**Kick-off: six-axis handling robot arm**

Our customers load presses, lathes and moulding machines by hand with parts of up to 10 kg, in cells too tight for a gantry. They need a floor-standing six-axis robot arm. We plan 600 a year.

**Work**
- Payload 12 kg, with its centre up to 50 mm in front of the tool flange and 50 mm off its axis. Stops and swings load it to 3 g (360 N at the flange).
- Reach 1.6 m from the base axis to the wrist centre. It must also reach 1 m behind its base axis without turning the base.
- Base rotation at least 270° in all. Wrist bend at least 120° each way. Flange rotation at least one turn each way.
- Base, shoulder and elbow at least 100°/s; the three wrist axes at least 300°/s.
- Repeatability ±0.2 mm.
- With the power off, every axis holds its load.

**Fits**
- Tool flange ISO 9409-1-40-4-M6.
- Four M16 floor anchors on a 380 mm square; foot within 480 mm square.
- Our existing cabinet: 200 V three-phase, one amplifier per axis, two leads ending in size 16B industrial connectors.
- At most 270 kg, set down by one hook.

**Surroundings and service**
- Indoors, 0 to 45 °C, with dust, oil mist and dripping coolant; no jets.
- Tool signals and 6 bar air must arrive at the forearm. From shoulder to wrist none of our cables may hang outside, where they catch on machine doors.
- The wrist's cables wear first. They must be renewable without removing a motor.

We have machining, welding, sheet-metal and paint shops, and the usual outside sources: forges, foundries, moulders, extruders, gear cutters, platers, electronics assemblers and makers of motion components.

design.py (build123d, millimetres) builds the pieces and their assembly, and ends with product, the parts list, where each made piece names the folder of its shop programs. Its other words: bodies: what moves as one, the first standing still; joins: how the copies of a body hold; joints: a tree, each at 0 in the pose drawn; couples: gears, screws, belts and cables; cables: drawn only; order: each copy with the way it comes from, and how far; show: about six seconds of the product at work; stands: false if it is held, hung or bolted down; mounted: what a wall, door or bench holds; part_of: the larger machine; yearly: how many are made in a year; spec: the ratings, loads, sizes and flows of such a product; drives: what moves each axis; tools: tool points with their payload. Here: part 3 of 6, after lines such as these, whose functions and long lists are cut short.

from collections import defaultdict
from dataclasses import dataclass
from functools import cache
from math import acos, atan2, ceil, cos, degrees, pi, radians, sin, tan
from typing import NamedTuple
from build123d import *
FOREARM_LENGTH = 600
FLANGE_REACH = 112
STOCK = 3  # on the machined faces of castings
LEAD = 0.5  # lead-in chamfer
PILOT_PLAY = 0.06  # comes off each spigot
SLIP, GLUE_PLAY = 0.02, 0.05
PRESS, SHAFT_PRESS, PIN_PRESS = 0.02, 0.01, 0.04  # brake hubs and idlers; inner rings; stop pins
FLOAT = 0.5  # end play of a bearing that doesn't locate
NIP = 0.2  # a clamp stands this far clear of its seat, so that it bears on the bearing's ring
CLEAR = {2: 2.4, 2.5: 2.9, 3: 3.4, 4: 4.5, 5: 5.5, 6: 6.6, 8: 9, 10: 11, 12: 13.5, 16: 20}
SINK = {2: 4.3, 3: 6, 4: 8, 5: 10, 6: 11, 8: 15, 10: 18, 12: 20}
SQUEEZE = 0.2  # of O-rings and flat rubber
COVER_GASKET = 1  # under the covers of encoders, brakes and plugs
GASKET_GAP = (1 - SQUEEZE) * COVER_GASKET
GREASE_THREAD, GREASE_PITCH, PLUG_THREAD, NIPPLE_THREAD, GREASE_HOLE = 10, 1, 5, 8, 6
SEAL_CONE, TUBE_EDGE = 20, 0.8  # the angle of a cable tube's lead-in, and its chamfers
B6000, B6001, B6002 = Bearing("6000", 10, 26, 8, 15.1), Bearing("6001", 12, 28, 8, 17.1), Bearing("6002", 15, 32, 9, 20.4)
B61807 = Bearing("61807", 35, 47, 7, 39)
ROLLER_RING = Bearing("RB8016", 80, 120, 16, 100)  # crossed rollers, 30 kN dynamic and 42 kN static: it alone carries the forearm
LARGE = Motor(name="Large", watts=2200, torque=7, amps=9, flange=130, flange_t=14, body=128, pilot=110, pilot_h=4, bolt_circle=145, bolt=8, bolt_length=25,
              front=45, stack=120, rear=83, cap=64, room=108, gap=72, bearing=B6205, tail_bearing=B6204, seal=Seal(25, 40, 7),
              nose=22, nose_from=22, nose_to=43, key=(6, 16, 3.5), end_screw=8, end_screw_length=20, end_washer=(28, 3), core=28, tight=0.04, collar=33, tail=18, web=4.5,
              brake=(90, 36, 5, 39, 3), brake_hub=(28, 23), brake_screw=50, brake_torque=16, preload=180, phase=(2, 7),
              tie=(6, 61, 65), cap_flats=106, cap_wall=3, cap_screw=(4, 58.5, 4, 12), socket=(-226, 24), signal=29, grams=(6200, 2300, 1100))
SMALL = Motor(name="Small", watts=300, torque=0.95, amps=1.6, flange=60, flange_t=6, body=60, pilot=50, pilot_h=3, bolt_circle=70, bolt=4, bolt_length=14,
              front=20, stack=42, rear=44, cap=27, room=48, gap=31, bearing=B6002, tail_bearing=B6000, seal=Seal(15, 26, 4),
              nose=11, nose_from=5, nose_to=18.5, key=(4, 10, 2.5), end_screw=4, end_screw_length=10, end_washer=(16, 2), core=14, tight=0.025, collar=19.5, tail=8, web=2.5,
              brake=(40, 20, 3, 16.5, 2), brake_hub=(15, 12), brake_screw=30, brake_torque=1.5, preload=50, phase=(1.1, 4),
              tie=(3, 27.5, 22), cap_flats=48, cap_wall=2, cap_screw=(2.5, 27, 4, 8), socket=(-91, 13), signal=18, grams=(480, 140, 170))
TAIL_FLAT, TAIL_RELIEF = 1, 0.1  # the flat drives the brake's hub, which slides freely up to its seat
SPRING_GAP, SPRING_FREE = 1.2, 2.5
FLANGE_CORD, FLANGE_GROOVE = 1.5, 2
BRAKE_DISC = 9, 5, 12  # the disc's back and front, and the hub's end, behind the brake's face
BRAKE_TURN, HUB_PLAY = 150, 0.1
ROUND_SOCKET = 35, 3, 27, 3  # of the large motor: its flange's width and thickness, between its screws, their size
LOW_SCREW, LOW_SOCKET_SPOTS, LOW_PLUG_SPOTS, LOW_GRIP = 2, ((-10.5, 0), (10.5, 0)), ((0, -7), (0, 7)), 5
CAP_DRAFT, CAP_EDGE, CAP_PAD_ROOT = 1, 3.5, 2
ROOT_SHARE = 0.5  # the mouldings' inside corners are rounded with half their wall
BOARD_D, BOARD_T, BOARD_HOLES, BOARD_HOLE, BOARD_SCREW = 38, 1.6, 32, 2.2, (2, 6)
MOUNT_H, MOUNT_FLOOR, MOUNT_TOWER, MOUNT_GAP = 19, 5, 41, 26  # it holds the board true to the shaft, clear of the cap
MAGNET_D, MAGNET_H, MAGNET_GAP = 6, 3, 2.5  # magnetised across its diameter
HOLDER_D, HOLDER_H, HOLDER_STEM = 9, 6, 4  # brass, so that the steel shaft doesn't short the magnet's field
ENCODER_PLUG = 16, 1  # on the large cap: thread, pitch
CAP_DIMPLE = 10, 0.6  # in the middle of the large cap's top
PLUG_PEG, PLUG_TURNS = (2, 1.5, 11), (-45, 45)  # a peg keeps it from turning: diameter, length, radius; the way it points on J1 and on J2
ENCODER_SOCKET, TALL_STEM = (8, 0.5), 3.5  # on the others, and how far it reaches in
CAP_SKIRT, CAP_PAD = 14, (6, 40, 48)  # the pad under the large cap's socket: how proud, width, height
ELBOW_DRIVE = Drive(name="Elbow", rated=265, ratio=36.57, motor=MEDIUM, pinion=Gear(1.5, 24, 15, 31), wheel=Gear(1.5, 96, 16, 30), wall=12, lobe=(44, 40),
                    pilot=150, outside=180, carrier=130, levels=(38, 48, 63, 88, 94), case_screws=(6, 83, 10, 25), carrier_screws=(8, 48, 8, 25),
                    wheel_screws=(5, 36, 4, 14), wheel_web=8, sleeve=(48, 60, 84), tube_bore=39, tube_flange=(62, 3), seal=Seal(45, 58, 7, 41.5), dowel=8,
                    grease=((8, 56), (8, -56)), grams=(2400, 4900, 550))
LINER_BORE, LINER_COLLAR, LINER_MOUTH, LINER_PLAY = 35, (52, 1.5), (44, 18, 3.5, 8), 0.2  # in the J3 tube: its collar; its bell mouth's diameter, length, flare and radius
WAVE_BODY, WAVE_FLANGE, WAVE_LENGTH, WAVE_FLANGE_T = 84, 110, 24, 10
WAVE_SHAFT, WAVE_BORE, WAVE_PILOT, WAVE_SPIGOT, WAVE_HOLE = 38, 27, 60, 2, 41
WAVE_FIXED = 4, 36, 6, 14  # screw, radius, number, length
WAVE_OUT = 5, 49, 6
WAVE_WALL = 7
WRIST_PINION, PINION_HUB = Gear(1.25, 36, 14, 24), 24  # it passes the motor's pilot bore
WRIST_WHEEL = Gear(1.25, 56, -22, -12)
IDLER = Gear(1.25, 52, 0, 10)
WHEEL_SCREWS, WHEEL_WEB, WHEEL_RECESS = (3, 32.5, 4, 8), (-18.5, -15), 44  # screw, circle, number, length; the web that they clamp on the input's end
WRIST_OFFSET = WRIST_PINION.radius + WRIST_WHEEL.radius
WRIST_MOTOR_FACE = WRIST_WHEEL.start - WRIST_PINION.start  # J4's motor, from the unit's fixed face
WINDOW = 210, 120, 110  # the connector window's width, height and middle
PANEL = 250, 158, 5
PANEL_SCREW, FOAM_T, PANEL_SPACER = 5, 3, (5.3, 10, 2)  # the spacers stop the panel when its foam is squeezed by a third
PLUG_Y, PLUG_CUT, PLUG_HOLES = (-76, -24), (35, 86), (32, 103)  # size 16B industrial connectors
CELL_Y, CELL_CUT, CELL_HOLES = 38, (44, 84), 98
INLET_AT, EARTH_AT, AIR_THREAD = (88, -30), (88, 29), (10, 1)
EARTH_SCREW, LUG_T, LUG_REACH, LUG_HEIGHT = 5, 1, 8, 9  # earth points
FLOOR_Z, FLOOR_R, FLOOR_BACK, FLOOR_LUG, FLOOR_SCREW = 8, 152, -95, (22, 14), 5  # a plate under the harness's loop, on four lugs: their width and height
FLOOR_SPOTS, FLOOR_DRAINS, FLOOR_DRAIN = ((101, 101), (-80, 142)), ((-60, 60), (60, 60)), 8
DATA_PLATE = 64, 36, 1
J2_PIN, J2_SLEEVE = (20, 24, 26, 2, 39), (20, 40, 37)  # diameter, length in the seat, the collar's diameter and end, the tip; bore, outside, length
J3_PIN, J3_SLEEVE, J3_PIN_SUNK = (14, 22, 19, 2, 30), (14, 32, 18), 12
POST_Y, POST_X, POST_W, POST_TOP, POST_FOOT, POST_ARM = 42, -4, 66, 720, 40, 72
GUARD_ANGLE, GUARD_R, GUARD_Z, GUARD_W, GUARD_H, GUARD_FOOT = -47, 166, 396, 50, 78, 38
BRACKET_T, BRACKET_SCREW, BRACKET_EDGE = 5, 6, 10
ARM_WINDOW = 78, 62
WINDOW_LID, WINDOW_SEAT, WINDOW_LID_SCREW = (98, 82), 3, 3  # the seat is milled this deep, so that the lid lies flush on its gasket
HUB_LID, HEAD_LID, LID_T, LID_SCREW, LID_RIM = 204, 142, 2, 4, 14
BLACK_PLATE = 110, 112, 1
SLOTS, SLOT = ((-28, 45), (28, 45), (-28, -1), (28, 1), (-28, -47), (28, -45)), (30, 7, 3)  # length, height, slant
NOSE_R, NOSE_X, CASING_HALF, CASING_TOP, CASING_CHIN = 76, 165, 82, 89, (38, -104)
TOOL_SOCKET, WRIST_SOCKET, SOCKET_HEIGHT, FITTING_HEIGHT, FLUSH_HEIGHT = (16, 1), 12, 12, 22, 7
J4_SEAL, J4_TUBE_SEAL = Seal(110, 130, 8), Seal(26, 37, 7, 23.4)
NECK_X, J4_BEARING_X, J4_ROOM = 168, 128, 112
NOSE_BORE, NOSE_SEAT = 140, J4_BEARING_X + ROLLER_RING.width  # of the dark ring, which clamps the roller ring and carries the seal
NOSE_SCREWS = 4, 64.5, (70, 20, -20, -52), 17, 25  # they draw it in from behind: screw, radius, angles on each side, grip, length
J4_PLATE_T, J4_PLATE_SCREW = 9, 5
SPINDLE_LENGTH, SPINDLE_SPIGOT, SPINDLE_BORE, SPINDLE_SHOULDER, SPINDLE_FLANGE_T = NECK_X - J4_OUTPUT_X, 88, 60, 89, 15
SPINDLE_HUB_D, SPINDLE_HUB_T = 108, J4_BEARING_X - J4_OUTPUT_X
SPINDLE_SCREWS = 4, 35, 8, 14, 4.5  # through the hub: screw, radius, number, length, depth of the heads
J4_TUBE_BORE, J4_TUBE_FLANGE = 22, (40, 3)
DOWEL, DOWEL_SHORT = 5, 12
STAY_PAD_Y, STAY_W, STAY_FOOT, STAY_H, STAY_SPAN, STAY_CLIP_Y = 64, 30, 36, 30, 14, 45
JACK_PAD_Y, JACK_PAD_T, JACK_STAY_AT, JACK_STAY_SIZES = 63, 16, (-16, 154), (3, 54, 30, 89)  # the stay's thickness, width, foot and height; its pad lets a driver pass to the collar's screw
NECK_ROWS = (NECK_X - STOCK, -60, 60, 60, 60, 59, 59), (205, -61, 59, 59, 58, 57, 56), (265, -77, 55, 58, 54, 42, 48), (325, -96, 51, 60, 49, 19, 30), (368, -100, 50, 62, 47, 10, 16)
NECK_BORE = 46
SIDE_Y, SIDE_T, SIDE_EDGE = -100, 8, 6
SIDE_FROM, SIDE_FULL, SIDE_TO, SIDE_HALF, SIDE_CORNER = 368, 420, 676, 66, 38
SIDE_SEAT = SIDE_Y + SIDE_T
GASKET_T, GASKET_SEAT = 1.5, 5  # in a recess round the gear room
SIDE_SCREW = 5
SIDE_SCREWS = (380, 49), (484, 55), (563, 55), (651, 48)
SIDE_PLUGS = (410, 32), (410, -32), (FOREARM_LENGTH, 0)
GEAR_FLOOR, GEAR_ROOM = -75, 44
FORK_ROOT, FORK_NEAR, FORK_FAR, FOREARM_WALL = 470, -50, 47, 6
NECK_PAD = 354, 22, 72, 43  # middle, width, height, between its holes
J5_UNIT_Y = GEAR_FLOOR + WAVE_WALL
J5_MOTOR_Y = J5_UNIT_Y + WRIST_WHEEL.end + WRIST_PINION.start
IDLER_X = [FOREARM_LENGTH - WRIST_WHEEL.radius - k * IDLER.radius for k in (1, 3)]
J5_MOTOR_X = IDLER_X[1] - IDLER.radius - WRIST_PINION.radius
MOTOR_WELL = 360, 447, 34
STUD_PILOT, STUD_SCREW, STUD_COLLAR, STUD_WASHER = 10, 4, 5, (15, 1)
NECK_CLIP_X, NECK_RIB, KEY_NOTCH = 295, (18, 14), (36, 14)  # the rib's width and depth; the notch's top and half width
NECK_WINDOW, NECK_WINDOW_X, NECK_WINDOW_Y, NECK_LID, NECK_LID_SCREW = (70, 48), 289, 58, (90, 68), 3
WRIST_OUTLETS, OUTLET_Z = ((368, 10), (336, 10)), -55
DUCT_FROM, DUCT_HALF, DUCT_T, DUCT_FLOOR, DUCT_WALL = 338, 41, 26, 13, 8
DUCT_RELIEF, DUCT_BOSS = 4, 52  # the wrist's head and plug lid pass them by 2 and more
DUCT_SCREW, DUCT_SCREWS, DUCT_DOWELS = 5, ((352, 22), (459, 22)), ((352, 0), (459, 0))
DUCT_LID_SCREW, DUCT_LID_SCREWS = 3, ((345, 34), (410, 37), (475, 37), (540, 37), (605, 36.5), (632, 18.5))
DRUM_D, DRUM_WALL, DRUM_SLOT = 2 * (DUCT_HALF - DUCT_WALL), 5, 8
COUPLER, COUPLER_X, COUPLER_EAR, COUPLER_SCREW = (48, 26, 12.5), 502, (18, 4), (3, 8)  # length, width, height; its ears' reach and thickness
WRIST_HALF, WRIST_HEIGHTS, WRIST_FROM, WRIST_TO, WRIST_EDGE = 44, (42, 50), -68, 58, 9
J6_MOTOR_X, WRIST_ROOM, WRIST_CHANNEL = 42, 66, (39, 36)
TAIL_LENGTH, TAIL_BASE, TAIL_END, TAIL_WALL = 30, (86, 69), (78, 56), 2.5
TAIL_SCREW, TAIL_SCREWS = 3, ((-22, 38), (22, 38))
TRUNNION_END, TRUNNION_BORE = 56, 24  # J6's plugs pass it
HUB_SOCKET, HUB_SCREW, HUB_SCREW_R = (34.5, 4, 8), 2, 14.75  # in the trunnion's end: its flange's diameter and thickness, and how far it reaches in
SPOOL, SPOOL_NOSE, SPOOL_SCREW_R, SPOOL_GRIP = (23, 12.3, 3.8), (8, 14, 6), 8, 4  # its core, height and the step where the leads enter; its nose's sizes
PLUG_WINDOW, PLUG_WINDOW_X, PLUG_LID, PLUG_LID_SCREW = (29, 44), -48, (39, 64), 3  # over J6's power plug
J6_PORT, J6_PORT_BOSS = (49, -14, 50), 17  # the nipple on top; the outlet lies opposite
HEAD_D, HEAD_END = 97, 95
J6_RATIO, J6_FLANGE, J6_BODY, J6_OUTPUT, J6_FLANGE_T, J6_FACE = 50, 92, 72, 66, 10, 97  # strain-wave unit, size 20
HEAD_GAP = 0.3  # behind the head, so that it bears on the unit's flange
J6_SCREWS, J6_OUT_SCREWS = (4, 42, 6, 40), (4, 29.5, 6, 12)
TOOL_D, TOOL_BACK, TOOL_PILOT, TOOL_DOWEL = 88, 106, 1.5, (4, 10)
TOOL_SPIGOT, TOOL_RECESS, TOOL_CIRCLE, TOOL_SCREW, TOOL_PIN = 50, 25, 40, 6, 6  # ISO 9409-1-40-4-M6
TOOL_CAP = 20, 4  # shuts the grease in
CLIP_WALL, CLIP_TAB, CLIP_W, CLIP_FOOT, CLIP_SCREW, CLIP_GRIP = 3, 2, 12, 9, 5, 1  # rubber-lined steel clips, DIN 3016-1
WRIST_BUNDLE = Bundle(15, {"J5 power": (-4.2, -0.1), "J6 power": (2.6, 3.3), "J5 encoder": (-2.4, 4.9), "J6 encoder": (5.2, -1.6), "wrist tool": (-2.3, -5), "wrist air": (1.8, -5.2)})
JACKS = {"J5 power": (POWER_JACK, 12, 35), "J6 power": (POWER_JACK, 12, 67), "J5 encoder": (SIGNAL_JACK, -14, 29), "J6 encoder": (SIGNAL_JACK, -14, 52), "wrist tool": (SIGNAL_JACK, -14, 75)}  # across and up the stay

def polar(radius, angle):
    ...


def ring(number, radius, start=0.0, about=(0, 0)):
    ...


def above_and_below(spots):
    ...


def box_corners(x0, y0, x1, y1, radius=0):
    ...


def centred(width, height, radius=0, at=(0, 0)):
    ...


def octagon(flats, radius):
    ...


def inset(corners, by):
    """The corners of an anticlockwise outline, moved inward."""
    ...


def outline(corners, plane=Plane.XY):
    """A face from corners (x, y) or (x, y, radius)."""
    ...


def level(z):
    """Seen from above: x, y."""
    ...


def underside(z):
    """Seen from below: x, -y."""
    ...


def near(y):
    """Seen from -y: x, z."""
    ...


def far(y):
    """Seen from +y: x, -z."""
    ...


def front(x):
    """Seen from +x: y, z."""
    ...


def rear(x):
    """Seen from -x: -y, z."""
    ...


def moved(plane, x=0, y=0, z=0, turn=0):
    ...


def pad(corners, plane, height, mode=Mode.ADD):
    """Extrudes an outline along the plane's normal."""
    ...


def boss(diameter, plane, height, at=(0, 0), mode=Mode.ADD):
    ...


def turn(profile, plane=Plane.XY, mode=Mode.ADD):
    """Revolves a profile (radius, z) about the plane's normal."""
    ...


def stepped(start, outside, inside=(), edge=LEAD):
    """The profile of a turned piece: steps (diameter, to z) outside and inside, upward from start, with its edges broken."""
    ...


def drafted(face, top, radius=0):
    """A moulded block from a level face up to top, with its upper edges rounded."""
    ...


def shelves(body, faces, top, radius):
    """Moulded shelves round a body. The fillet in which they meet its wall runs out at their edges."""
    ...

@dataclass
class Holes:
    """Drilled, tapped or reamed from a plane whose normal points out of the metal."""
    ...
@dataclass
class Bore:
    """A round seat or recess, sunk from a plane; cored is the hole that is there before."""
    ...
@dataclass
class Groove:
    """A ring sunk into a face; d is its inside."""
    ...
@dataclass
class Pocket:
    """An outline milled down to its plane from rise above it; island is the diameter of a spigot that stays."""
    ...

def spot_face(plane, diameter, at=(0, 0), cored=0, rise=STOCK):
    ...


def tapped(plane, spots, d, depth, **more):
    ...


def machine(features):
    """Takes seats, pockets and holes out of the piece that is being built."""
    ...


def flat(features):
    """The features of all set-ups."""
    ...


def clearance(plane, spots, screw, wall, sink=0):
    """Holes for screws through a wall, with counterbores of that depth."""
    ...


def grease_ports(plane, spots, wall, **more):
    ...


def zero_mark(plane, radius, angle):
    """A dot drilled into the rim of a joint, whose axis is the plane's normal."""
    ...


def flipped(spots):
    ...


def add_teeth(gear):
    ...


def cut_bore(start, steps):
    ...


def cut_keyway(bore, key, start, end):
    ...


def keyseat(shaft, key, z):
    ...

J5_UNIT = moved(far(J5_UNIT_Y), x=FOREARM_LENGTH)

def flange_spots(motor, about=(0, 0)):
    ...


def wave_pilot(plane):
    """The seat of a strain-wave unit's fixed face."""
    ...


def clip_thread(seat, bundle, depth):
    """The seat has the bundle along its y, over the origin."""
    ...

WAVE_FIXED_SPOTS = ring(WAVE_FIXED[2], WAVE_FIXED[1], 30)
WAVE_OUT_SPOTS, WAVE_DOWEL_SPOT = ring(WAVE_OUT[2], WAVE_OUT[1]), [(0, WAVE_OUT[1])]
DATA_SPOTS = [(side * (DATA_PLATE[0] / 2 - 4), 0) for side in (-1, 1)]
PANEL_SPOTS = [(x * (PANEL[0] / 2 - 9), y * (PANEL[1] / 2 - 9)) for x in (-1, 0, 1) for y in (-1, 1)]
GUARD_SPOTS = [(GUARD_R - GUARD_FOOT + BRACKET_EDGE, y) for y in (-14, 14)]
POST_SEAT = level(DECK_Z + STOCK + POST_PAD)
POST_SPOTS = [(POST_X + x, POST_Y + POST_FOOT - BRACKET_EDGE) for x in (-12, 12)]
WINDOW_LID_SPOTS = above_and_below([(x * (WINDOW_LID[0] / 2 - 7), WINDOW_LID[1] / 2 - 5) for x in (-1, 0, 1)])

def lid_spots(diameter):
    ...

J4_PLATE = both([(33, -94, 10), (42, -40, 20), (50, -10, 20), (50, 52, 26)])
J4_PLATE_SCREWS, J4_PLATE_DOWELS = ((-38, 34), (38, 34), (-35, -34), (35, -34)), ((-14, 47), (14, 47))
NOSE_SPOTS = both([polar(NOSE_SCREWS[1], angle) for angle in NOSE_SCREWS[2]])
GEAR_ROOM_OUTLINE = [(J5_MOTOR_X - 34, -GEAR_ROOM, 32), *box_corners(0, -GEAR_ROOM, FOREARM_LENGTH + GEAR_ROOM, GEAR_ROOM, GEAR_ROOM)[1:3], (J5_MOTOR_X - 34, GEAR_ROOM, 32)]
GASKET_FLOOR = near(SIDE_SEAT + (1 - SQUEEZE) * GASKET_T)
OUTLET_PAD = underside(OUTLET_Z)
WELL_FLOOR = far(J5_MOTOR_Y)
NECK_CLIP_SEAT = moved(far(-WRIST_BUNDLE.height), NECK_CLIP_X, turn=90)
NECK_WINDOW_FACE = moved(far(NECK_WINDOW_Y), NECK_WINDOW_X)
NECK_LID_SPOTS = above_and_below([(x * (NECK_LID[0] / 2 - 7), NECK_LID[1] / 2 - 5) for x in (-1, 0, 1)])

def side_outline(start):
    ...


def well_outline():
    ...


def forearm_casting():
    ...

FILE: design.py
def forearm_features():
    floor, back, end = near(GEAR_FLOOR), far(FORK_FAR), rear(NECK_X)
    socket, air = flipped(WRIST_OUTLETS)
    return {
        "near": [Pocket(near(SIDE_SEAT), box_corners(SIDE_FROM, -SIDE_HALF - 14, SIDE_TO + 12, SIDE_HALF + 14, 10), SIDE_SEAT - SIDE_Y), Pocket(floor, GEAR_ROOM_OUTLINE, GEAR_FLOOR - SIDE_SEAT),
                 Pocket(GASKET_FLOOR, inset(GEAR_ROOM_OUTLINE, -GASKET_SEAT), GASKET_FLOOR.origin.Y - SIDE_SEAT),
                 Bore(floor, SMALL.pilot, J5_MOTOR_Y - GEAR_FLOOR + STOCK + 1, (J5_MOTOR_X, 0), lead=LEAD, fit=True), *[Bore(floor, STUD_PILOT, 3, (x, 0), fit=True) for x in IDLER_X],
                 tapped(floor, flange_spots(SMALL, (J5_MOTOR_X, 0)), SMALL.bolt, J5_MOTOR_Y - GEAR_FLOOR + STOCK + 2), tapped(near(GEAR_FLOOR + 3), [(x, 0) for x in IDLER_X], STUD_SCREW, 10),
                 tapped(near(SIDE_SEAT), above_and_below(SIDE_SCREWS), SIDE_SCREW, 11), tapped(near(SIDE_Y - 5), [(NECK_PAD[0], z * NECK_PAD[3] / 2) for z in (-1, 1)], 5, 8)],
        "far": [Pocket(back, box_corners(DUCT_FROM - 1, -DUCT_HALF - 14, FORK_ROOT + 10, DUCT_HALF + 14, 10), 5), Pocket(WELL_FLOOR, inset(well_outline(), 0.5), STOCK + 0.5),
                Pocket(far(FORK_NEAR), box_corners(FORK_ROOT + 30, -SIDE_HALF - 10, SIDE_TO + 12, SIDE_HALF + 10, 10)),
                spot_face(moved(J5_UNIT, z=WAVE_SPIGOT), WAVE_FLANGE + 2, cored=WAVE_HOLE, rise=FORK_NEAR - J5_UNIT_Y), wave_pilot(J5_UNIT),
                clearance(J5_UNIT, WAVE_FIXED_SPOTS, WAVE_FIXED[0], WAVE_WALL + STOCK),
                tapped(back, above_and_below(DUCT_SCREWS), DUCT_SCREW, 13.5), Holes(back, list(DUCT_DOWELS), DOWEL, DOWEL_SHORT / 2, "ream"),
                Pocket(NECK_WINDOW_FACE, centred(NECK_LID[0] + 12, NECK_LID[1] + 12, 10)), tapped(NECK_WINDOW_FACE, NECK_LID_SPOTS, NECK_LID_SCREW, 7)],
        "rear": [spot_face(end, 130, cored=NECK_BORE), Bore(end, SPINDLE_SPIGOT, 3.5, cored=NECK_BORE, lead=LEAD, fit=True), tapped(end, WAVE_OUT_SPOTS, WAVE_OUT[0], 12),
                 Holes(end, WAVE_DOWEL_SPOT, DOWEL, DOWEL_SHORT / 2, "ream")],
        "jig": [tapped(OUTLET_PAD, [socket], WRIST_SOCKET, 30, pitch=1), tapped(OUTLET_PAD, [air], AIR_THREAD[0], 16, pitch=AIR_THREAD[1]),
                clip_thread(NECK_CLIP_SEAT, WRIST_BUNDLE, NECK_RIB[1] + 3), zero_mark(front(NECK_X + 5), NECK_ROWS[0][2], 0)]}


def make_forearm():
    with BuildPart() as forearm:
        add(forearm_casting())
        machine(flat(forearm_features()))
    return forearm.part


def side_cover_features():
    return [clearance(near(SIDE_Y), above_and_below(SIDE_SCREWS), SIDE_SCREW, SIDE_T, 5), grease_ports(near(SIDE_Y), SIDE_PLUGS, SIDE_T, sink=(20, 3))]


def make_side_cover():
    with BuildPart() as cover:
        pad(side_outline(SIDE_FROM + 0.5), near(SIDE_Y), -SIDE_T)
        fillet(cover.faces().sort_by(Axis.Y)[0].edges().sort_by(Axis.X)[1:], SIDE_EDGE)
        machine(side_cover_features())
    return cover.part


# the cable arm: the far side of the fork
DUCT_TOP = FORK_FAR + DUCT_T
DUCT = [(DUCT_FROM, -DUCT_HALF, 14), *box_corners(0, -DUCT_HALF, FOREARM_LENGTH + DUCT_HALF, DUCT_HALF, DUCT_HALF)[1:3], (DUCT_FROM, DUCT_HALF, 14)]
DUCT_BED, DUCT_MIDDLE = far(FORK_FAR + DUCT_FLOOR), FORK_FAR + (DUCT_FLOOR + DUCT_T) / 2
COUPLER_SPOTS = above_and_below([(0, COUPLER_EAR[0])])


def cable_arm_features():
    inner, (start, end, _), drum, depth = near(FORK_FAR), MOTOR_WELL, DRUM_D / 2, DUCT_T - DUCT_FLOOR
    duct_end = FOREARM_LENGTH - drum - DRUM_WALL
    return {
        "inner": [Pocket(moved(inner, FOREARM_LENGTH, z=-DUCT_RELIEF), box_corners(FORK_ROOT - FOREARM_LENGTH + 4, -54, DUCT_HALF + 12, 54, 10), DUCT_RELIEF, DUCT_BOSS),
                  Bore(inner, B61807.seat, TRUNNION_END - FORK_FAR, (FOREARM_LENGTH, 0), lead=LEAD, fit=True), Bore(inner, B61807.outside - 5, DUCT_FLOOR + 1, (FOREARM_LENGTH, 0)),
                  Holes(inner, list(DUCT_DOWELS), DOWEL, DOWEL_SHORT / 2 + 0.5, "ream")],
        "outer": [Pocket(DUCT_BED, box_corners(DUCT_FROM + DUCT_WALL, -drum, duct_end, drum, 6), depth), Bore(far(DUCT_TOP), DRUM_D, depth, (FOREARM_LENGTH, 0)),
                  Pocket(DUCT_BED, box_corners(duct_end - 12, -drum, FOREARM_LENGTH + 3, DRUM_SLOT - drum, 3), depth), Pocket(far(FORK_FAR - 0.5), box_corners(start + 2, -32, end - 1, 32, 8), DUCT_FLOOR + 0.5),
                  clearance(DUCT_BED, above_and_below(DUCT_SCREWS), DUCT_SCREW, DUCT_FLOOR), tapped(far(DUCT_TOP), above_and_below(DUCT_LID_SCREWS), DUCT_LID_SCREW, 7),
                  tapped(moved(DUCT_BED, COUPLER_X), COUPLER_SPOTS, COUPLER_SCREW[0], 5)],
        "jig": [zero_mark(moved(near(TRUNNION_END), FOREARM_LENGTH), DUCT_HALF, -90)]}


def make_cable_arm():
    with BuildPart() as arm:
        pad(DUCT, far(FORK_FAR), DUCT_T)
        machine(flat(cable_arm_features()))
    return arm.part


# ================================================================ wrist
J6_SPOTS = ring(J6_SCREWS[2], J6_SCREWS[1], 30)
J6_OUT_SPOTS = ring(J6_OUT_SCREWS[2], J6_OUT_SCREWS[1], 30)
TAIL_SPOTS = above_and_below(TAIL_SCREWS)
TOOL_DOWEL_SPOT = [(J6_OUT_SCREWS[1], 0)]
WINDOW_FACE = moved(far(WRIST_HALF), PLUG_WINDOW_X)
PLUG_LID_SPOTS = above_and_below([(side * (PLUG_WINDOW[0] / 2 - 2), PLUG_LID[1] / 2 - 5) for side in (-1, 1)])
HUB_FACE, HUB_SPOTS, SPOOL_SPOTS = far(TRUNNION_END), ring(2, HUB_SCREW_R, 90), ring(2, SPOOL_SCREW_R)
J6_PORTS = moved(level(J6_PORT[2]), *J6_PORT[:2]), moved(underside(-J6_PORT[2]), *J6_PORT[:2])


@cache
def wrist_housing_casting():
    (low, high), (channel_y, channel_w), shoulder, hub_end = WRIST_HEIGHTS, WRIST_CHANNEL, B61807.race / 2, TRUNNION_END - WRIST_HALF + STOCK
    with BuildPart() as housing:
        loft([outline(centred(2 * WRIST_HALF, 2 * half, WRIST_EDGE), front(x)) for x, half in ((WRIST_FROM - STOCK, low), (36, high), (WRIST_TO - 3, high - 11))], ruled=True)
        turn([(0, 36), (HEAD_D / 2 - 6, 36), (HEAD_D / 2 - 0.5, 50), (HEAD_D / 2 - 0.5, WRIST_TO + STOCK), (0, WRIST_TO + STOCK)], front(0))
        turn([(0, -18), (WAVE_FLANGE / 2 - 3, -18, 4), (WAVE_FLANGE / 2, -8), (WAVE_FLANGE / 2, STOCK), (0, STOCK)], near(-WRIST_HALF))
        turn([(0, -2), (shoulder + 4, -2), (shoulder, 2, 2), (shoulder, hub_end), (0, hub_end)], far(WRIST_HALF))
        pad(centred(*PLUG_LID, 5), moved(WINDOW_FACE, z=STOCK), -2 * STOCK)
        for port in J6_PORTS:
            boss(J6_PORT_BOSS, port, -14)
        # the cored rooms: the motor's, the channel for its leads, the window over its plug, and the trunnion's bore
        pad(centred(WRIST_ROOM, WRIST_ROOM, 10), front(J6_MOTOR_X - STOCK), -130, Mode.SUBTRACT)
        pad(box_corners(20, -channel_w / 2, channel_y, channel_w / 2, 4), front(TRUNNION_BORE / 2 + 4), -110, Mode.SUBTRACT)
        pad(centred(*PLUG_WINDOW, 6), moved(WINDOW_FACE, z=STOCK + 1), -16, Mode.SUBTRACT)
        boss(TRUNNION_BORE - 2 * STOCK, far(30), 50, mode=Mode.SUBTRACT)
        boss(SMALL.pilot - 2 * STOCK, front(30), 40, mode=Mode.SUBTRACT)
    return housing.part


def wrist_housing_features():
    nose, side, back = front(WRIST_TO), near(-WRIST_HALF), rear(WRIST_FROM)
    return {
        "front": [spot_face(nose, HEAD_D + 4, cored=SMALL.pilot - 2 * STOCK), Bore(nose, WAVE_PILOT, WAVE_SPIGOT + 0.5, cored=SMALL.pilot - 2 * STOCK, lead=LEAD, fit=True),
                  Bore(nose, SMALL.pilot, WRIST_TO - J6_MOTOR_X + STOCK + 1, cored=SMALL.pilot - 2 * STOCK, fit=True), tapped(nose, J6_SPOTS, J6_SCREWS[0], 10),
                  tapped(nose, flange_spots(SMALL), SMALL.bolt, WRIST_TO - J6_MOTOR_X + STOCK + 2)],
        "rear": [Pocket(back, centred(2 * WRIST_HALF + 12, 2 * WRIST_HEIGHTS[0] + 12, 10)), Pocket(rear(J6_MOTOR_X), centred(WRIST_ROOM - 1, WRIST_ROOM - 1, 10), STOCK + 0.5),
                 tapped(back, TAIL_SPOTS, TAIL_SCREW, 7)],
        "near": [spot_face(side, WAVE_FLANGE + 14, rise=6), Bore(side, WAVE_PILOT, WAVE_SPIGOT + 0.5, lead=LEAD, fit=True), tapped(side, WAVE_OUT_SPOTS, WAVE_OUT[0], 10),
                 Holes(side, flipped(WAVE_DOWEL_SPOT), DOWEL, DOWEL_SHORT / 2, "ream")],
        "far": [spot_face(HUB_FACE, B61807.race + 6, cored=TRUNNION_BORE - 2 * STOCK), Pocket(far(TRUNNION_END - B61807.width - FLOAT), centred(76, 76, 38), B61807.width + FLOAT, B61807.bore - SLIP),
                Bore(HUB_FACE, TRUNNION_BORE, TRUNNION_END - WRIST_CHANNEL[0] + 1, cored=TRUNNION_BORE - 2 * STOCK, lead=LEAD, fit=True), tapped(HUB_FACE, HUB_SPOTS, HUB_SCREW, 5),
                Pocket(WINDOW_FACE, box_corners(-PLUG_LID[0] / 2 - 12, -PLUG_LID[1] / 2 - 12, PLUG_LID[0] / 2 + 1, PLUG_LID[1] / 2 + 12, 10)), tapped(WINDOW_FACE, PLUG_LID_SPOTS, PLUG_LID_SCREW, 7)],
        "jig": [*[grease_ports(port, [(0, 0)], NIPPLE_THREAD) for port in J6_PORTS], *[Holes(moved(port, z=-12), [(0, 0)], GREASE_HOLE, 22) for port in J6_PORTS],
                zero_mark(near(WRIST_HALF - 12), WRIST_HEIGHTS[1] - 3, -90)]}


def make_wrist_housing():
    with BuildPart() as housing:
        add(wrist_housing_casting())
        machine(flat(wrist_housing_features()))
    return housing.part


def tail_body(wall):
    """The wrist's tail cover, with z = 0 on the housing; or the room in it."""
    with BuildPart() as body:
        sections = (-1 if wall else 0, TAIL_BASE), (TAIL_LENGTH - wall, TAIL_END)
        loft([outline(inset(centred(*size, 10), wall), level(z)) for z, size in sections], ruled=True)
        fillet(body.faces().sort_by(Axis.Z)[-1].edges(), 5 - wall)
    return body.part


def tail_outside():
    with BuildPart() as tail:
        add(tail_body(0))
        add(shelves(tail.part, [outline(centred(2 * WRIST_HALF, 2 * WRIST_HEIGHTS[0], WRIST_EDGE))], TAIL_WALL, ROOT_SHARE * TAIL_WALL))
    return tail.part


def tail_holes():
    return [Solid.make_cylinder(CLEAR[TAIL_SCREW] / 2, TAIL_WALL, Plane((*spot, 0))) for spot in TAIL_SPOTS]


def make_wrist_tail():
    with BuildPart() as tail:
        add(tail_outside())
        add([tail_body(TAIL_WALL), *tail_holes()], mode=Mode.SUBTRACT)
    return tail.part


def wrist_head_profile():
    length, r = HEAD_END - WRIST_TO, HEAD_D / 2
    inside = stepped(HEAD_GAP, [(HEAD_D, length)], [(J6_FLANGE + PILOT_PLAY, J6_FLANGE_T), (J6_BODY + 0.5, length)])[4:]
    return [(r - LEAD, HEAD_GAP), (r, HEAD_GAP + LEAD), (r, length - 1.5), (r - 1.5, length), *inside]


def wrist_head_features():
    length = HEAD_END - WRIST_TO
    return {"face": [clearance(level(length), J6_SPOTS, J6_SCREWS[0], length - J6_FLANGE_T, 5)], "jig": [zero_mark(level(length - 4), HEAD_D / 2, 0)]}


def make_wrist_head():
    with BuildPart() as head:
        turn(wrist_head_profile())
        machine(flat(wrist_head_features()))
    return head.part


def tool_flange_profile():
    """z = 0 lies on the J6 unit's output."""
    face = FLANGE_REACH - J6_FACE
    return stepped(-TOOL_PILOT, [(TOOL_D, TOOL_BACK - J6_FACE), (TOOL_SPIGOT - SLIP, face)], [(J6_OUTPUT + PILOT_PLAY, 0), (TOOL_CAP[0], face - 6), (TOOL_RECESS, face)])


def tool_flange_features():
    face, back = level(FLANGE_REACH - J6_FACE), TOOL_BACK - J6_FACE
    return {"face": [clearance(level(back), J6_OUT_SPOTS, J6_OUT_SCREWS[0], back, 4.5),
                     tapped(face, ring(4, TOOL_CIRCLE / 2, 45), TOOL_SCREW, 10), Holes(face, [(0, TOOL_CIRCLE / 2)], TOOL_PIN, 10, "ream")],
            "back": [Holes(underside(0), flipped(TOOL_DOWEL_SPOT), TOOL_DOWEL[0], TOOL_DOWEL[1] / 2, "ream", through=back + 0.5)],
            "jig": [zero_mark(level(3), TOOL_D / 2, 0)]}


def make_tool_flange():
    with BuildPart() as flange:
        turn(tool_flange_profile())
        machine(flat(tool_flange_features()))
    return flange.part


# ================================================================ motors, in three sizes
def tie_spots(motor):
    return ring(4, motor.tie[1], 22.5)


def brake_spots(motor):
    return ring(motor.brake[4], motor.brake[3], BRAKE_TURN)


def cap_spots(motor):
    return ring(motor.cap_screw[2], motor.cap_screw[1], 45)


def tie_length(motor):
    return round((motor.rear - motor.tie[2] + motor.stack + 2 * motor.tie[0]) / 10) * 10


def brake_room(motor):
    return motor.brake[0] + 1


def flange_outline(motor):
    return centred(motor.flange, motor.flange, motor.flange / 10)


def body_outline(motor):
    return octagon(motor.body, 2)


def key_middle(motor):
    return (motor.nose_from + motor.nose_to) / 2


def flange_groove(motor):
    return Groove(level(0), motor.pilot + 2, FLANGE_GROOVE, (1 - SQUEEZE) * FLANGE_CORD)


def front_shield_features(motor):
    back, depth = underside(-motor.front), motor.front + motor.seat
    return {
        "back": [Bore(back, motor.room, motor.room_depth, lead=LEAD, fit=True),
                 Bore(underside(motor.seat - motor.bearing.width), motor.bearing.outside + SLIP, motor.bearing.width, lead=LEAD, fit=True),
                 Bore(underside(motor.seat), motor.seal.outside, motor.seal.width + 1, lead=0.3, fit=True), Bore(back, motor.seal.shaft + 3, depth + motor.seal.width + 4),
                 tapped(back, flipped(tie_spots(motor)), motor.tie[0], tie_length(motor) - motor.rear + motor.tie[2] - motor.stack + 1.5),
                 clearance(underside(-motor.flange_t), flange_spots(motor), motor.bolt, motor.flange_t + motor.pilot_h)],
        "front": [Pocket(level(0), centred(motor.flange + 16, motor.flange + 16, 16), motor.pilot_h, motor.pilot - PILOT_PLAY), flange_groove(motor)]}


@cache
def front_shield(motor):
    with BuildPart() as shield:
        pad(flange_outline(motor), level(-motor.flange_t), motor.flange_t + motor.pilot_h)
        pad(body_outline(motor), level(-motor.front), motor.front - motor.flange_t)
        machine(flat(front_shield_features(motor)))
    return shield.part


def socket_face(motor):
    return Plane((motor.body / 2, 0, motor.socket[0]), x_dir=(0, 0, 1), z_dir=(1, 0, 0))


def socket_screws(motor):
    """Size and places of the screws of the power socket's flange."""
    _, _, span, screw = ROUND_SOCKET
    return (screw, [(x * span / 2, y * span / 2) for x in (-1, 1) for y in (-1, 1)]) if motor is LARGE else (LOW_SCREW, list(LOW_SOCKET_SPOTS))


def cap_pilot(motor):
    return motor.cap_flats - 2 * motor.cap_wall - 0.3


def rear_shield_features(motor):
    face, back, bearing, (screw, _, head) = level(motor.stack_end), underside(motor.back), motor.tail_bearing, motor.tie
    wall, (socket_screw, socket_spots) = (motor.body - brake_room(motor)) / 2, socket_screws(motor)
    return {
        "front": [Bore(face, motor.room, motor.room_depth, lead=LEAD, fit=True), Bore(level(motor.tail_seat + bearing.width), bearing.outside + SLIP, bearing.width + SPRING_GAP, lead=LEAD, fit=True),
                  Bore(level(motor.tail_seat - SPRING_GAP), bearing.outside - 5, motor.web + 1), clearance(face, tie_spots(motor), screw, motor.rear - head),
                  Holes(level(motor.tail_seat + bearing.width), [(brake_room(motor) / 2 - 3, 0)], motor.phase[1], bearing.width + SPRING_GAP + motor.web)],
        "back": [Pocket(back, centred(motor.body + 16, motor.body + 16, 16), 2, cap_pilot(motor)),
                 Bore(underside(motor.back - 2), brake_room(motor), motor.brake_face - motor.back + 2, lead=0.3, fit=True),
                 Holes(back, flipped(tie_spots(motor)), CLEAR[screw], 0, sink=(SINK[screw] - 0.5 * (screw == 4), head)),
                 tapped(underside(motor.brake_face), flipped(brake_spots(motor)), motor.brake[2], 2.2 * motor.brake[2]),
                 tapped(back, flipped(cap_spots(motor)), motor.cap_screw[0], 3 * motor.cap_screw[0])],
        "jig": [Holes(socket_face(motor), [(0, 0)], motor.socket[1], wall + 2), tapped(socket_face(motor), socket_spots, socket_screw, 2.5 * socket_screw)]}


@cache
def rear_shield(motor):
    with BuildPart() as shield:
        pad(body_outline(motor), level(motor.back - 2), motor.rear + 2)
        machine(flat(rear_shield_features(motor)))
    return shield.part


def shaft_steps(motor):
    """The free end, the seats of brake hub, tail bearing and rotor, the collar, and the seats of front bearing and pinion."""
    return [(motor.tail - TAIL_RELIEF, motor.brake_face - BRAKE_DISC[2] - 1), (motor.tail + PRESS, motor.tail_seat + 0.5),
            (motor.tail_bearing.bore + SHAFT_PRESS, motor.tail_seat + motor.tail_bearing.width), (motor.core + motor.tight, -motor.front),
            (motor.collar, motor.seat - motor.bearing.width), (motor.bearing.bore + SHAFT_PRESS, motor.nose_from), (motor.nose - SLIP, motor.nose_to)]


def shaft_profile(motor):
    return stepped(motor.shaft_end, shaft_steps(motor), edge=0.3)


def shaft_features(motor):
    length = motor.brake_face - motor.shaft_end - 4
    tail_flat = Plane((motor.tail / 2 - TAIL_FLAT, 0, motor.shaft_end), x_dir=(0, 0, 1), z_dir=(1, 0, 0))
    return {"nose": [tapped(level(motor.nose_to), [(0, 0)], motor.end_screw, 2.5 * motor.end_screw)],
            "tail": [Holes(underside(motor.shaft_end), [(0, 0)], HOLDER_STEM, 0, sink=(HOLDER_STEM, MAGNET_H))],
            "side": [keyseat(motor.nose, motor.key, key_middle(motor)), Pocket(tail_flat, box_corners(-6, -9, length, 9, 3), TAIL_FLAT + 0.5)]}


@cache
def motor_shaft(motor):
    with BuildPart() as shaft:
        turn(shaft_profile(motor))
        machine(flat(shaft_features(motor)))
    return shaft.part


def holder_profile():
    """z = 0 lies on the shaft's end."""
    return stepped(-HOLDER_H, [(HOLDER_D, 0), (HOLDER_STEM - GLUE_PLAY, MAGNET_H - 0.5)], edge=0.3)


@cache
def make_magnet_holder():
    with BuildPart() as holder:
        turn(holder_profile())
        boss(MAGNET_D + GLUE_PLAY, level(-HOLDER_H), MAGNET_H, mode=Mode.SUBTRACT)
    return holder.part


BOARD_SPOTS = [(0, -BOARD_HOLES / 2), (0, BOARD_HOLES / 2)]


def mount_profile(motor):
    """The encoder's mount: a floor on the brake, piloted in the rear shield, and a tower with a recess that centres the board."""
    floor, pilot = motor.brake_end - MOUNT_FLOOR, brake_room(motor) - PILOT_PLAY
    return stepped(motor.board_face, [*[(MOUNT_TOWER, floor)] * (pilot > MOUNT_TOWER), (pilot, motor.brake_end)],
                   [(BOARD_D + PILOT_PLAY, motor.board_face + BOARD_T), (MOUNT_GAP - 1, floor), (motor.tail + 5, motor.brake_end)], 0.3)


def mount_features(motor):
    floor = underside(motor.brake_end - MOUNT_FLOOR)
    return [Pocket(floor, centred(MOUNT_TOWER + 20, MOUNT_GAP, 10), MOUNT_H - MOUNT_FLOOR), clearance(floor, flipped(brake_spots(motor)), motor.brake[2], MOUNT_FLOOR),
            tapped(underside(motor.board_face + BOARD_T), BOARD_SPOTS, *BOARD_SCREW)]


@cache
def encoder_mount(motor):
    with BuildPart() as mount:
        turn(mount_profile(motor))
        machine(mount_features(motor))
    return mount.part


def cap_frame(motor):
    """A cap is drawn with z = 0 on its gasket and its top toward +z."""
    return underside(motor.back - GASKET_GAP)


def cap_skirts(motor, wall):
    skirt = inset([(36, -34, 2), (motor.body / 2 - 0.3, -24, 4), (motor.body / 2 - 0.3, 24, 4), (36, 34, 2)], wall)
    return [outline(skirt, moved(level(-1 if wall else 0), turn=angle)) for angle in range(0, 360, 90)]


def cap_pad(motor, wall):
    proud, width, _ = CAP_PAD
    return outline(inset(box_corners(36, -width / 2, motor.cap_flats / 2 + proud, width / 2, 5), wall), level(-1 if wall else 0))


@cache
def cap_outside(motor):
    root = ROOT_SHARE * motor.cap_wall
    with BuildPart() as body:
        add(drafted(outline(octagon(motor.cap_flats, 5)), motor.cap, CAP_EDGE))
        if motor is LARGE:
            add(drafted(cap_pad(motor, 0), CAP_PAD[2], root))
            fillet([edge for edge in body.edges(Select.NEW) if edge.center().Z > 1], CAP_PAD_ROOT)
            diameter, depth = CAP_DIMPLE
            turn([(0, -depth), (diameter / 2 - depth, -depth), (diameter / 2, 0), (0, 0)], level(motor.cap), Mode.SUBTRACT)
            add(shelves(body.part, cap_skirts(motor, 0), CAP_SKIRT, root))
        add(shelves(body.part, [outline(body_outline(motor))], motor.cap_wall, root))
    return body.part


@cache
def cap_room(motor):
    wall, root = motor.cap_wall, ROOT_SHARE * motor.cap_wall
    with BuildPart() as room:
        add(drafted(outline(octagon(motor.cap_flats - 2 * wall, 5 - wall), level(-1)), motor.cap - wall, max(CAP_EDGE - wall, root)))
        if motor is LARGE:
            add([drafted(cap_pad(motor, wall), CAP_PAD[2] - wall, root), *[drafted(skirt, CAP_SKIRT - wall, root) for skirt in cap_skirts(motor, wall)]])
    return room.part


def cap_holes(motor):
    return [Solid.make_cylinder(CLEAR[motor.cap_screw[0]] / 2, motor.cap_wall, Plane((*spot, 0))) for spot in flipped(cap_spots(motor))]


def cap_socket(motor):
    return ENCODER_PLUG if motor is LARGE else ENCODER_SOCKET


def cap_socket_face(motor):
    z, slope = motor.signal, radians(CAP_DRAFT)
    return Plane((motor.cap_flats / 2 + CAP_PAD[0] * (motor is LARGE) - z * tan(slope), 0, z), x_dir=(sin(slope), 0, -cos(slope)), z_dir=(cos(slope), 0, sin(slope)))


def cap_features(motor):
    face, (peg, length, radius) = cap_socket_face(motor), PLUG_PEG
    pegs = [Holes(face, [polar(radius, angle) for angle in PLUG_TURNS], peg + 0.1, length + 0.2)] * (motor is LARGE)
    return [Holes(face, [(0, 0)], cap_socket(motor)[0] + 0.25, motor.cap_wall + 0.5), *pegs]


@cache
def encoder_cap(motor):
    with BuildPart() as cap:
        add(cap_outside(motor))
        add([cap_room(motor), *cap_holes(motor)], mode=Mode.SUBTRACT)
        machine(cap_features(motor))
    return cap.part


@cache
def make_encoder_board():
    with BuildPart() as board:
        boss(BOARD_D, level(0), BOARD_T)
        with Locations(*BOARD_SPOTS):
            Hole(BOARD_HOLE / 2)
    return board.part


# ================================================================ gears, cable tubes and spindle
def pinion_face(motor, gear):
    """Where the end washer bears."""
    return motor.nose_to + 0.5 if gear is WRIST_PINION else gear.end


def pinion_bore(motor, gear):
    return [(motor.nose, pinion_face(motor, gear)), *[(motor.end_washer[0] + 3, gear.end)] * (gear is WRIST_PINION)]


@cache
def pinion(motor, gear):
    with BuildPart() as wheel:
        add_teeth(gear)
        if gear.start > motor.nose_from + 1:
            boss(PINION_HUB, level(motor.nose_from), gear.start - motor.nose_from)
        cut_bore(motor.nose_from, pinion_bore(motor, gear))
        cut_keyway(motor.nose, motor.key, motor.nose_from, pinion_face(motor, gear))
    return wheel.part


def wheel_spots(drive):
    return ring(drive.wheel_screws[2], drive.wheel_screws[1])


def centre_gear_bore(drive):
    gear = drive.wheel
    return [(gear.outside - 12 * gear.module, gear.end - drive.wheel_web), (drive.sleeve[1], gear.end)]


def centre_gear_features(drive):
    return [clearance(level(drive.wheel.end), wheel_spots(drive), drive.wheel_screws[0], drive.wheel_web)]


@cache
def centre_gear(drive):
    with BuildPart() as wheel:
        add_teeth(drive.wheel)
        cut_bore(drive.wheel.start, centre_gear_bore(drive))
        machine(centre_gear_features(drive))
    return wheel.part


WRIST_GEAR_BORE = [(WHEEL_RECESS, WHEEL_WEB[0]), (WAVE_BORE, WHEEL_WEB[1]), (WAVE_SHAFT, WRIST_WHEEL.end)]
WRIST_GEAR_SPOTS = ring(WHEEL_SCREWS[2], WHEEL_SCREWS[1] / 2)
WRIST_GEAR_HOLES = [clearance(underside(WHEEL_WEB[0]), WRIST_GEAR_SPOTS, WHEEL_SCREWS[0], WHEEL_WEB[1] - WHEEL_WEB[0])]
IDLER_BORE = [(B6001.outside - PRESS, B6001.width), (B6001.outside - 4, IDLER.end)]


@cache
def make_wrist_gear():
    with BuildPart() as wheel:
        add_teeth(WRIST_WHEEL)
        cut_bore(WRIST_WHEEL.start, WRIST_GEAR_BORE)
        machine(WRIST_GEAR_HOLES)
    return wheel.part


@cache
def make_idler_gear():
    with BuildPart() as wheel:
        add_teeth(IDLER)
        cut_bore(IDLER.start, IDLER_BORE)
    return wheel.part


def stud_profile():
    """z = 0 lies on the gear room's floor."""
    return stepped(-2.5, [(STUD_PILOT - SLIP, 0), (B6001.race - 1, STUD_COLLAR), (B6001.bore - SLIP, STUD_COLLAR + B6001.width)], [(CLEAR[STUD_SCREW], STUD_COLLAR + B6001.width)], 0.3)

@cache
def make_idler_stud():
    with BuildPart() as stud:
        turn(stud_profile())
    return stud.part


def cone_length(seal):
    return (seal.shaft - GLUE_PLAY - seal.cone) / 2 / tan(radians(SEAL_CONE))


def tube_profile(seal, back, bore, flange, end, recess=()):
    """Its nose is a cone that opens the seal's lips, and ends short of the seal's back."""
    track, start = seal.shaft - GLUE_PLAY, back - ceil(cone_length(seal) + 0.5)
    inside = [(bore, end - recess[1]), (recess[0], end)] if recess else [(bore, end)]
    body = stepped(start, [(track, end - flange[1]), (flange[0], end)], inside, TUBE_EDGE)[2:-2]
    edge = min(TUBE_EDGE, (seal.cone - bore) / 4)
    return [(seal.cone / 2, start), (track / 2, start + cone_length(seal)), *body, (bore / 2, start + edge), (bore / 2 + edge, start)]


def seal_back(drive):
    return drive.wall - drive.seal.width - 1


def drive_tube_profile(drive):
    recess = (LINER_COLLAR[0] + LINER_PLAY, LINER_COLLAR[1] + SLIP) if drive is ELBOW_DRIVE else ()
    return tube_profile(drive.seal, seal_back(drive), drive.tube_bore, drive.tube_flange, drive.face, recess)


J4_SEAL_BACK = J4_PLATE_T - J4_TUBE_SEAL.width - 0.5  # from the motor's face


def j4_tube_profile():
    return tube_profile(J4_TUBE_SEAL, WRIST_MOTOR_FACE + J4_SEAL_BACK, J4_TUBE_BORE, J4_TUBE_FLANGE, WAVE_LENGTH + WAVE_SPIGOT + J4_TUBE_FLANGE[1])


def liner_profile():
    """The harness twists in it. Its collar is shut in between the J3 tube and the upper arm, and its bell mouth lies in the arm."""
    (collar, thick), (mouth, length, flare, radius), face = LINER_COLLAR, LINER_MOUTH, ELBOW_DRIVE.face
    steps = [(ELBOW_DRIVE.tube_bore - LINER_PLAY, face - thick), (collar, face), (mouth, face + length)]
    *wall, _, _, (r, start), lip = stepped(drive_tube_profile(ELBOW_DRIVE)[0][1], steps, [(LINER_BORE, face + length)], 0.3)
    return [*wall, (r + flare, face + length), (r, face + length - flare, radius), (r, start), lip]


def make_elbow_tube_liner():
    with BuildPart() as liner:
        turn(liner_profile())
    return liner.part


def cable_tube(profile):
    with BuildPart() as tube:
        turn(profile)
    return tube.part


SPINDLE_SPOTS, SPINDLE_DOWEL_SPOT = ring(SPINDLE_SCREWS[2], SPINDLE_SCREWS[1], 22.5), [(0, SPINDLE_SCREWS[1])]
SPINDLE_JOURNAL = ROLLER_RING.bore + SHAFT_PRESS, SPINDLE_HUB_T + NIP, SPINDLE_HUB_T + ROLLER_RING.width  # diameter, from, to
SPINDLE_FLANGE = SPINDLE_LENGTH - SPINDLE_FLANGE_T


def spindle_profile():
    """z = 0 lies on the J4 unit's output. The seal runs on the flange."""
    journal, start, shoulder = SPINDLE_JOURNAL
    return stepped(start, [(journal, shoulder), (SPINDLE_SHOULDER, SPINDLE_FLANGE), (J4_SEAL.shaft, SPINDLE_LENGTH), (SPINDLE_SPIGOT - PILOT_PLAY, SPINDLE_LENGTH + 3)],
                   [(SPINDLE_BORE, SPINDLE_LENGTH + 3)], 0.8)


def spindle_features():
    end, flange = underside(SPINDLE_JOURNAL[1]), underside(SPINDLE_FLANGE)
    return [tapped(end, SPINDLE_SPOTS, SPINDLE_SCREWS[0], 10), Holes(end, flipped(SPINDLE_DOWEL_SPOT), DOWEL, DOWEL_SHORT / 2, "ream"),
            clearance(flange, WAVE_OUT_SPOTS, WAVE_OUT[0], SPINDLE_FLANGE_T), Holes(flange, flipped(WAVE_DOWEL_SPOT), DOWEL, SPINDLE_FLANGE_T + 0.5, "ream")]


def make_spindle():
    with BuildPart() as spindle:
        turn(spindle_profile())
        machine(spindle_features())
    return spindle.part


def spindle_hub_profile():
    """It clamps the roller ring's inner ring on the spindle, and takes the J4 unit's output."""
    end = SPINDLE_HUB_T + 3
    return stepped(0, [(SPINDLE_HUB_D, SPINDLE_HUB_T - 1), (SPINDLE_SHOULDER, SPINDLE_HUB_T), (SPINDLE_BORE - PILOT_PLAY, end)],
                   [(WAVE_PILOT, WAVE_SPIGOT + 0.5), (J4_TUBE_FLANGE[0] + 0.2, WAVE_SPIGOT + J4_TUBE_FLANGE[1]), (J4_TUBE_BORE + 5, end)])


def spindle_hub_features():
    back, (screw, *_, sunk) = underside(0), SPINDLE_SCREWS
    return [clearance(back, SPINDLE_SPOTS, screw, SPINDLE_HUB_T, sunk), tapped(back, WAVE_OUT_SPOTS, WAVE_OUT[0], SPINDLE_HUB_T + 1),
            Holes(back, flipped(SPINDLE_DOWEL_SPOT), DOWEL, SPINDLE_HUB_T + 0.5, "ream"), Holes(back, flipped(WAVE_DOWEL_SPOT), DOWEL, DOWEL_SHORT / 2, "ream", through=SPINDLE_HUB_T + 0.5)]


def make_spindle_hub():
    with BuildPart() as hub:
        turn(spindle_hub_profile())
        machine(spindle_hub_features())
    return hub.part


def nose_ring_profile():
    """z = 0 lies on the roller ring's outer ring."""
    length = NOSE_X - NOSE_SEAT
    return stepped(0, [(NOSE_BORE - PILOT_PLAY, length)], [(J4_ROOM, length - J4_SEAL.width), (J4_SEAL.outside, length)])


def nose_ring_features():
    screw, _, _, grip, length = NOSE_SCREWS
    return [tapped(underside(0), flipped(NOSE_SPOTS), screw, length - grip + 1.2)]


def make_nose_ring():
    with BuildPart() as nose:
        turn(nose_ring_profile())
        machine(nose_ring_features())
    return nose.part


def stop_pin_profile(sizes):
    """z = 0 lies under the collar."""
    d, seat, collar, collar_end, tip = sizes
    return stepped(-seat, [(d + PIN_PRESS, 0), (collar, collar_end), (d, tip)], edge=0.8)


@cache
def stop_pin(sizes):
    with BuildPart() as steel:
        turn(stop_pin_profile(sizes))
    return steel.part


def make_shoulder_stop_pin():
    return stop_pin(J2_PIN)


def make_elbow_stop_pin():
    return stop_pin(J3_PIN)


J4_OUTLET = [(22, 24)]


def motor_plate_features():
    """In the plate's own frame: z = 0 on the motor's face, the J4 axis at the origin."""
    inner, at = level(J4_PLATE_T), (0, -WRIST_OFFSET)
    return [Bore(inner, SMALL.pilot, J4_PLATE_T + 0.5, at, lead=LEAD, fit=True), Bore(inner, J4_TUBE_SEAL.outside, J4_TUBE_SEAL.width + 0.5, lead=LEAD, fit=True),
            Bore(inner, J4_TUBE_SEAL.shaft + 3, J4_PLATE_T + 0.5), tapped(inner, flange_spots(SMALL, at), SMALL.bolt, J4_PLATE_T + 2),
            clearance(inner, J4_PLATE_SCREWS, J4_PLATE_SCREW, J4_PLATE_T), Holes(inner, list(J4_PLATE_DOWELS), DOWEL, J4_PLATE_T + 0.5, "ream"), grease_ports(inner, J4_OUTLET, J4_PLATE_T)]


def make_motor_plate():
    with BuildPart() as plate:
        pad(J4_PLATE, level(0), J4_PLATE_T)
        machine(motor_plate_features())
    return plate.part


# ================================================================ sheet pieces
class Blank(NamedTuple):
    thickness: float
    corners: list
    holes: list  # (x, y, diameter)
    windows: list = []
    taps: list = []  # (x, y, thread), drilled after cutting


def circle_corners(diameter):
    return centred(diameter, diameter, diameter / 2)


def sized(spots, d):
    return [(x, y, d) for x, y in spots]


def flat_piece(blank):
    with BuildPart() as piece:
        pad(blank.corners, level(0), blank.thickness)
        for window in blank.windows:
            pad(window, level(0), blank.thickness, Mode.SUBTRACT)
        for x, y, d in [*blank.holes, *blank.taps]:
            with Locations((x, y)):
                Hole(d / 2)
    return piece.part


PLUG_SPOTS = [(x * PLUG_HOLES[0] / 2, y * PLUG_HOLES[1] / 2) for x in (-1, 1) for y in (-1, 1)]
CELL_SPOTS = [(0, y * CELL_HOLES / 2) for y in (-1, 1)]
PANEL_TAPS = [(y + dx, dy) for y in PLUG_Y for dx, dy in PLUG_SPOTS] + [(CELL_Y, y) for _, y in CELL_SPOTS]
PANEL_BLANK = Blank(PANEL[2], centred(*PANEL[:2], 8), sized(PANEL_SPOTS, CLEAR[PANEL_SCREW]), [*[centred(*PLUG_CUT, 3, (y, 0)) for y in PLUG_Y], centred(*CELL_CUT, 3, (CELL_Y, 0))],
                    [*sized(PANEL_TAPS, 4), (*EARTH_AT, EARTH_SCREW), (*INLET_AT, AIR_THREAD[0])])
PANEL_GASKET = Blank(FOAM_T, PANEL_BLANK.corners, sized(PANEL_SPOTS, PANEL_SPACER[1]), [centred(*WINDOW[:2], 14)])
SIDE_GASKET = Blank(GASKET_T, inset(GEAR_ROOM_OUTLINE, 0.5 - GASKET_SEAT), [], [inset(GEAR_ROOM_OUTLINE, -0.5)])
DATA_BLANK = Blank(DATA_PLATE[2], centred(*DATA_PLATE[:2], 2), sized(DATA_SPOTS, CLEAR[3]))
BLACK_BLANK = Blank(BLACK_PLATE[2], centred(*BLACK_PLATE[:2], 1), [],
                    [[(x + u * SLOT[0] / 2 - v * SLOT[2] / 2, y + v * SLOT[1] / 2, 0.5) for u, v in ((-1, -1), (1, -1), (1, 1), (-1, 1))] for x, y in SLOTS])
HUB_BLANK, HEAD_BLANK = (Blank(LID_T, circle_corners(d), sized(lid_spots(d), CLEAR[LID_SCREW])) for d in (HUB_LID, HEAD_LID))
DUCT_BLANK = Blank(LID_T, DUCT, sized(above_and_below(DUCT_LID_SCREWS), CLEAR[DUCT_LID_SCREW]))
DUCT_GASKET = Blank(COVER_GASKET, DUCT, DUCT_BLANK.holes, [inset(DUCT, DUCT_WALL)])
PLUG_LID_BLANK = Blank(LID_T, centred(*PLUG_LID, 5), sized(PLUG_LID_SPOTS, CLEAR[PLUG_LID_SCREW]))
PLUG_LID_GASKET = Blank(COVER_GASKET, PLUG_LID_BLANK.corners, PLUG_LID_BLANK.holes, [centred(*PLUG_WINDOW, 6)])
NECK_LID_BLANK = Blank(LID_T, centred(*NECK_LID, 6), sized(NECK_LID_SPOTS, CLEAR[NECK_LID_SCREW]))
NECK_LID_GASKET = Blank(COVER_GASKET, NECK_LID_BLANK.corners, NECK_LID_BLANK.holes, [centred(*NECK_WINDOW, 8)])
WINDOW_LID_BLANK = Blank(LID_T, centred(*WINDOW_LID, 10), sized(WINDOW_LID_SPOTS, CLEAR[WINDOW_LID_SCREW]))
WINDOW_LID_GASKET = Blank(COVER_GASKET, WINDOW_LID_BLANK.corners, WINDOW_LID_BLANK.holes, [centred(*ARM_WINDOW, 11)])
FLOOR_BLANK = Blank(LID_T, [(FLOOR_BACK, -FLOOR_R, 8), *box_corners(0, -FLOOR_R, FLOOR_R, FLOOR_R, FLOOR_R)[1:3], (FLOOR_BACK, FLOOR_R, 8)],
                    [*sized(above_and_below(FLOOR_SPOTS), CLEAR[FLOOR_SCREW]), *sized(above_and_below(FLOOR_DRAINS), FLOOR_DRAIN)])
TAIL_GASKET = Blank(COVER_GASKET, centred(2 * WRIST_HALF, 2 * WRIST_HEIGHTS[0], WRIST_EDGE), sized(TAIL_SPOTS, CLEAR[TAIL_SCREW]), [inset(centred(*TAIL_BASE, 10), TAIL_WALL)])


def cap_gasket(motor):
    return Blank(COVER_GASKET, body_outline(motor), [(0, 0, cap_pilot(motor) + 0.3), *sized(cap_spots(motor), CLEAR[motor.cap_screw[0]])])


def make_connector_panel():
    return flat_piece(PANEL_BLANK)


def make_panel_gasket():
    return flat_piece(PANEL_GASKET)


def make_side_gasket():
    return flat_piece(SIDE_GASKET)


def make_data_plate():
    return flat_piece(DATA_BLANK)


def make_black_plate():
    return flat_piece(BLACK_BLANK)


def make_hub_lid():
    return flat_piece(HUB_BLANK)


def make_head_lid():
    return flat_piece(HEAD_BLANK)


def make_cable_arm_lid():
    return flat_piece(DUCT_BLANK)


def make_cable_arm_gasket():
    return flat_piece(DUCT_GASKET)


def make_plug_lid():
    return flat_piece(PLUG_LID_BLANK)


def make_plug_lid_gasket():
    return flat_piece(PLUG_LID_GASKET)


def make_neck_lid():
    return flat_piece(NECK_LID_BLANK)


def make_neck_lid_gasket():
    return flat_piece(NECK_LID_GASKET)


def make_window_lid():
    return flat_piece(WINDOW_LID_BLANK)


def make_window_lid_gasket():
    return flat_piece(WINDOW_LID_GASKET)


def make_floor_plate():
    return flat_piece(FLOOR_BLANK)


def make_tail_gasket():
    return flat_piece(TAIL_GASKET)


class Bracket(NamedTuple):
    """A strip bent up from its foot: x = 0 is the upright's outer face, and the foot lies toward +x."""
    thickness: float
    width: float
    foot: float
    height: float
    arm: float  # bent toward -x at the top
    span: float  # between the foot's screws
    holes: tuple = ()  # in the upright: across, height, diameter
    taps: tuple = ()


TIE_HOLE, POST_TIE_Z, POST_SPAN = 6, 190, POST_SPOTS[1][0] - POST_SPOTS[0][0]
POST = Bracket(BRACKET_T, POST_W, POST_FOOT, POST_TOP - POST_SEAT.origin.Z, POST_ARM, POST_SPAN, tuple((side * POST_SPAN / 2, POST_TIE_Z, TIE_HOLE) for side in (-1, 1)))
GUARD = Bracket(BRACKET_T, GUARD_W, GUARD_FOOT, GUARD_H, 0, GUARD_SPOTS[1][1] - GUARD_SPOTS[0][1])
STAY = Bracket(BRACKET_T, STAY_W, STAY_FOOT, STAY_H, 0, STAY_SPAN, taps=((0, STAY_PAD_Y - STAY_CLIP_Y, CLIP_SCREW),))
JACK_STAY = Bracket(*JACK_STAY_SIZES, 0, STAY_SPAN, tuple((y, z, jack.mount + 0.3) for jack, y, z in JACKS.values()))
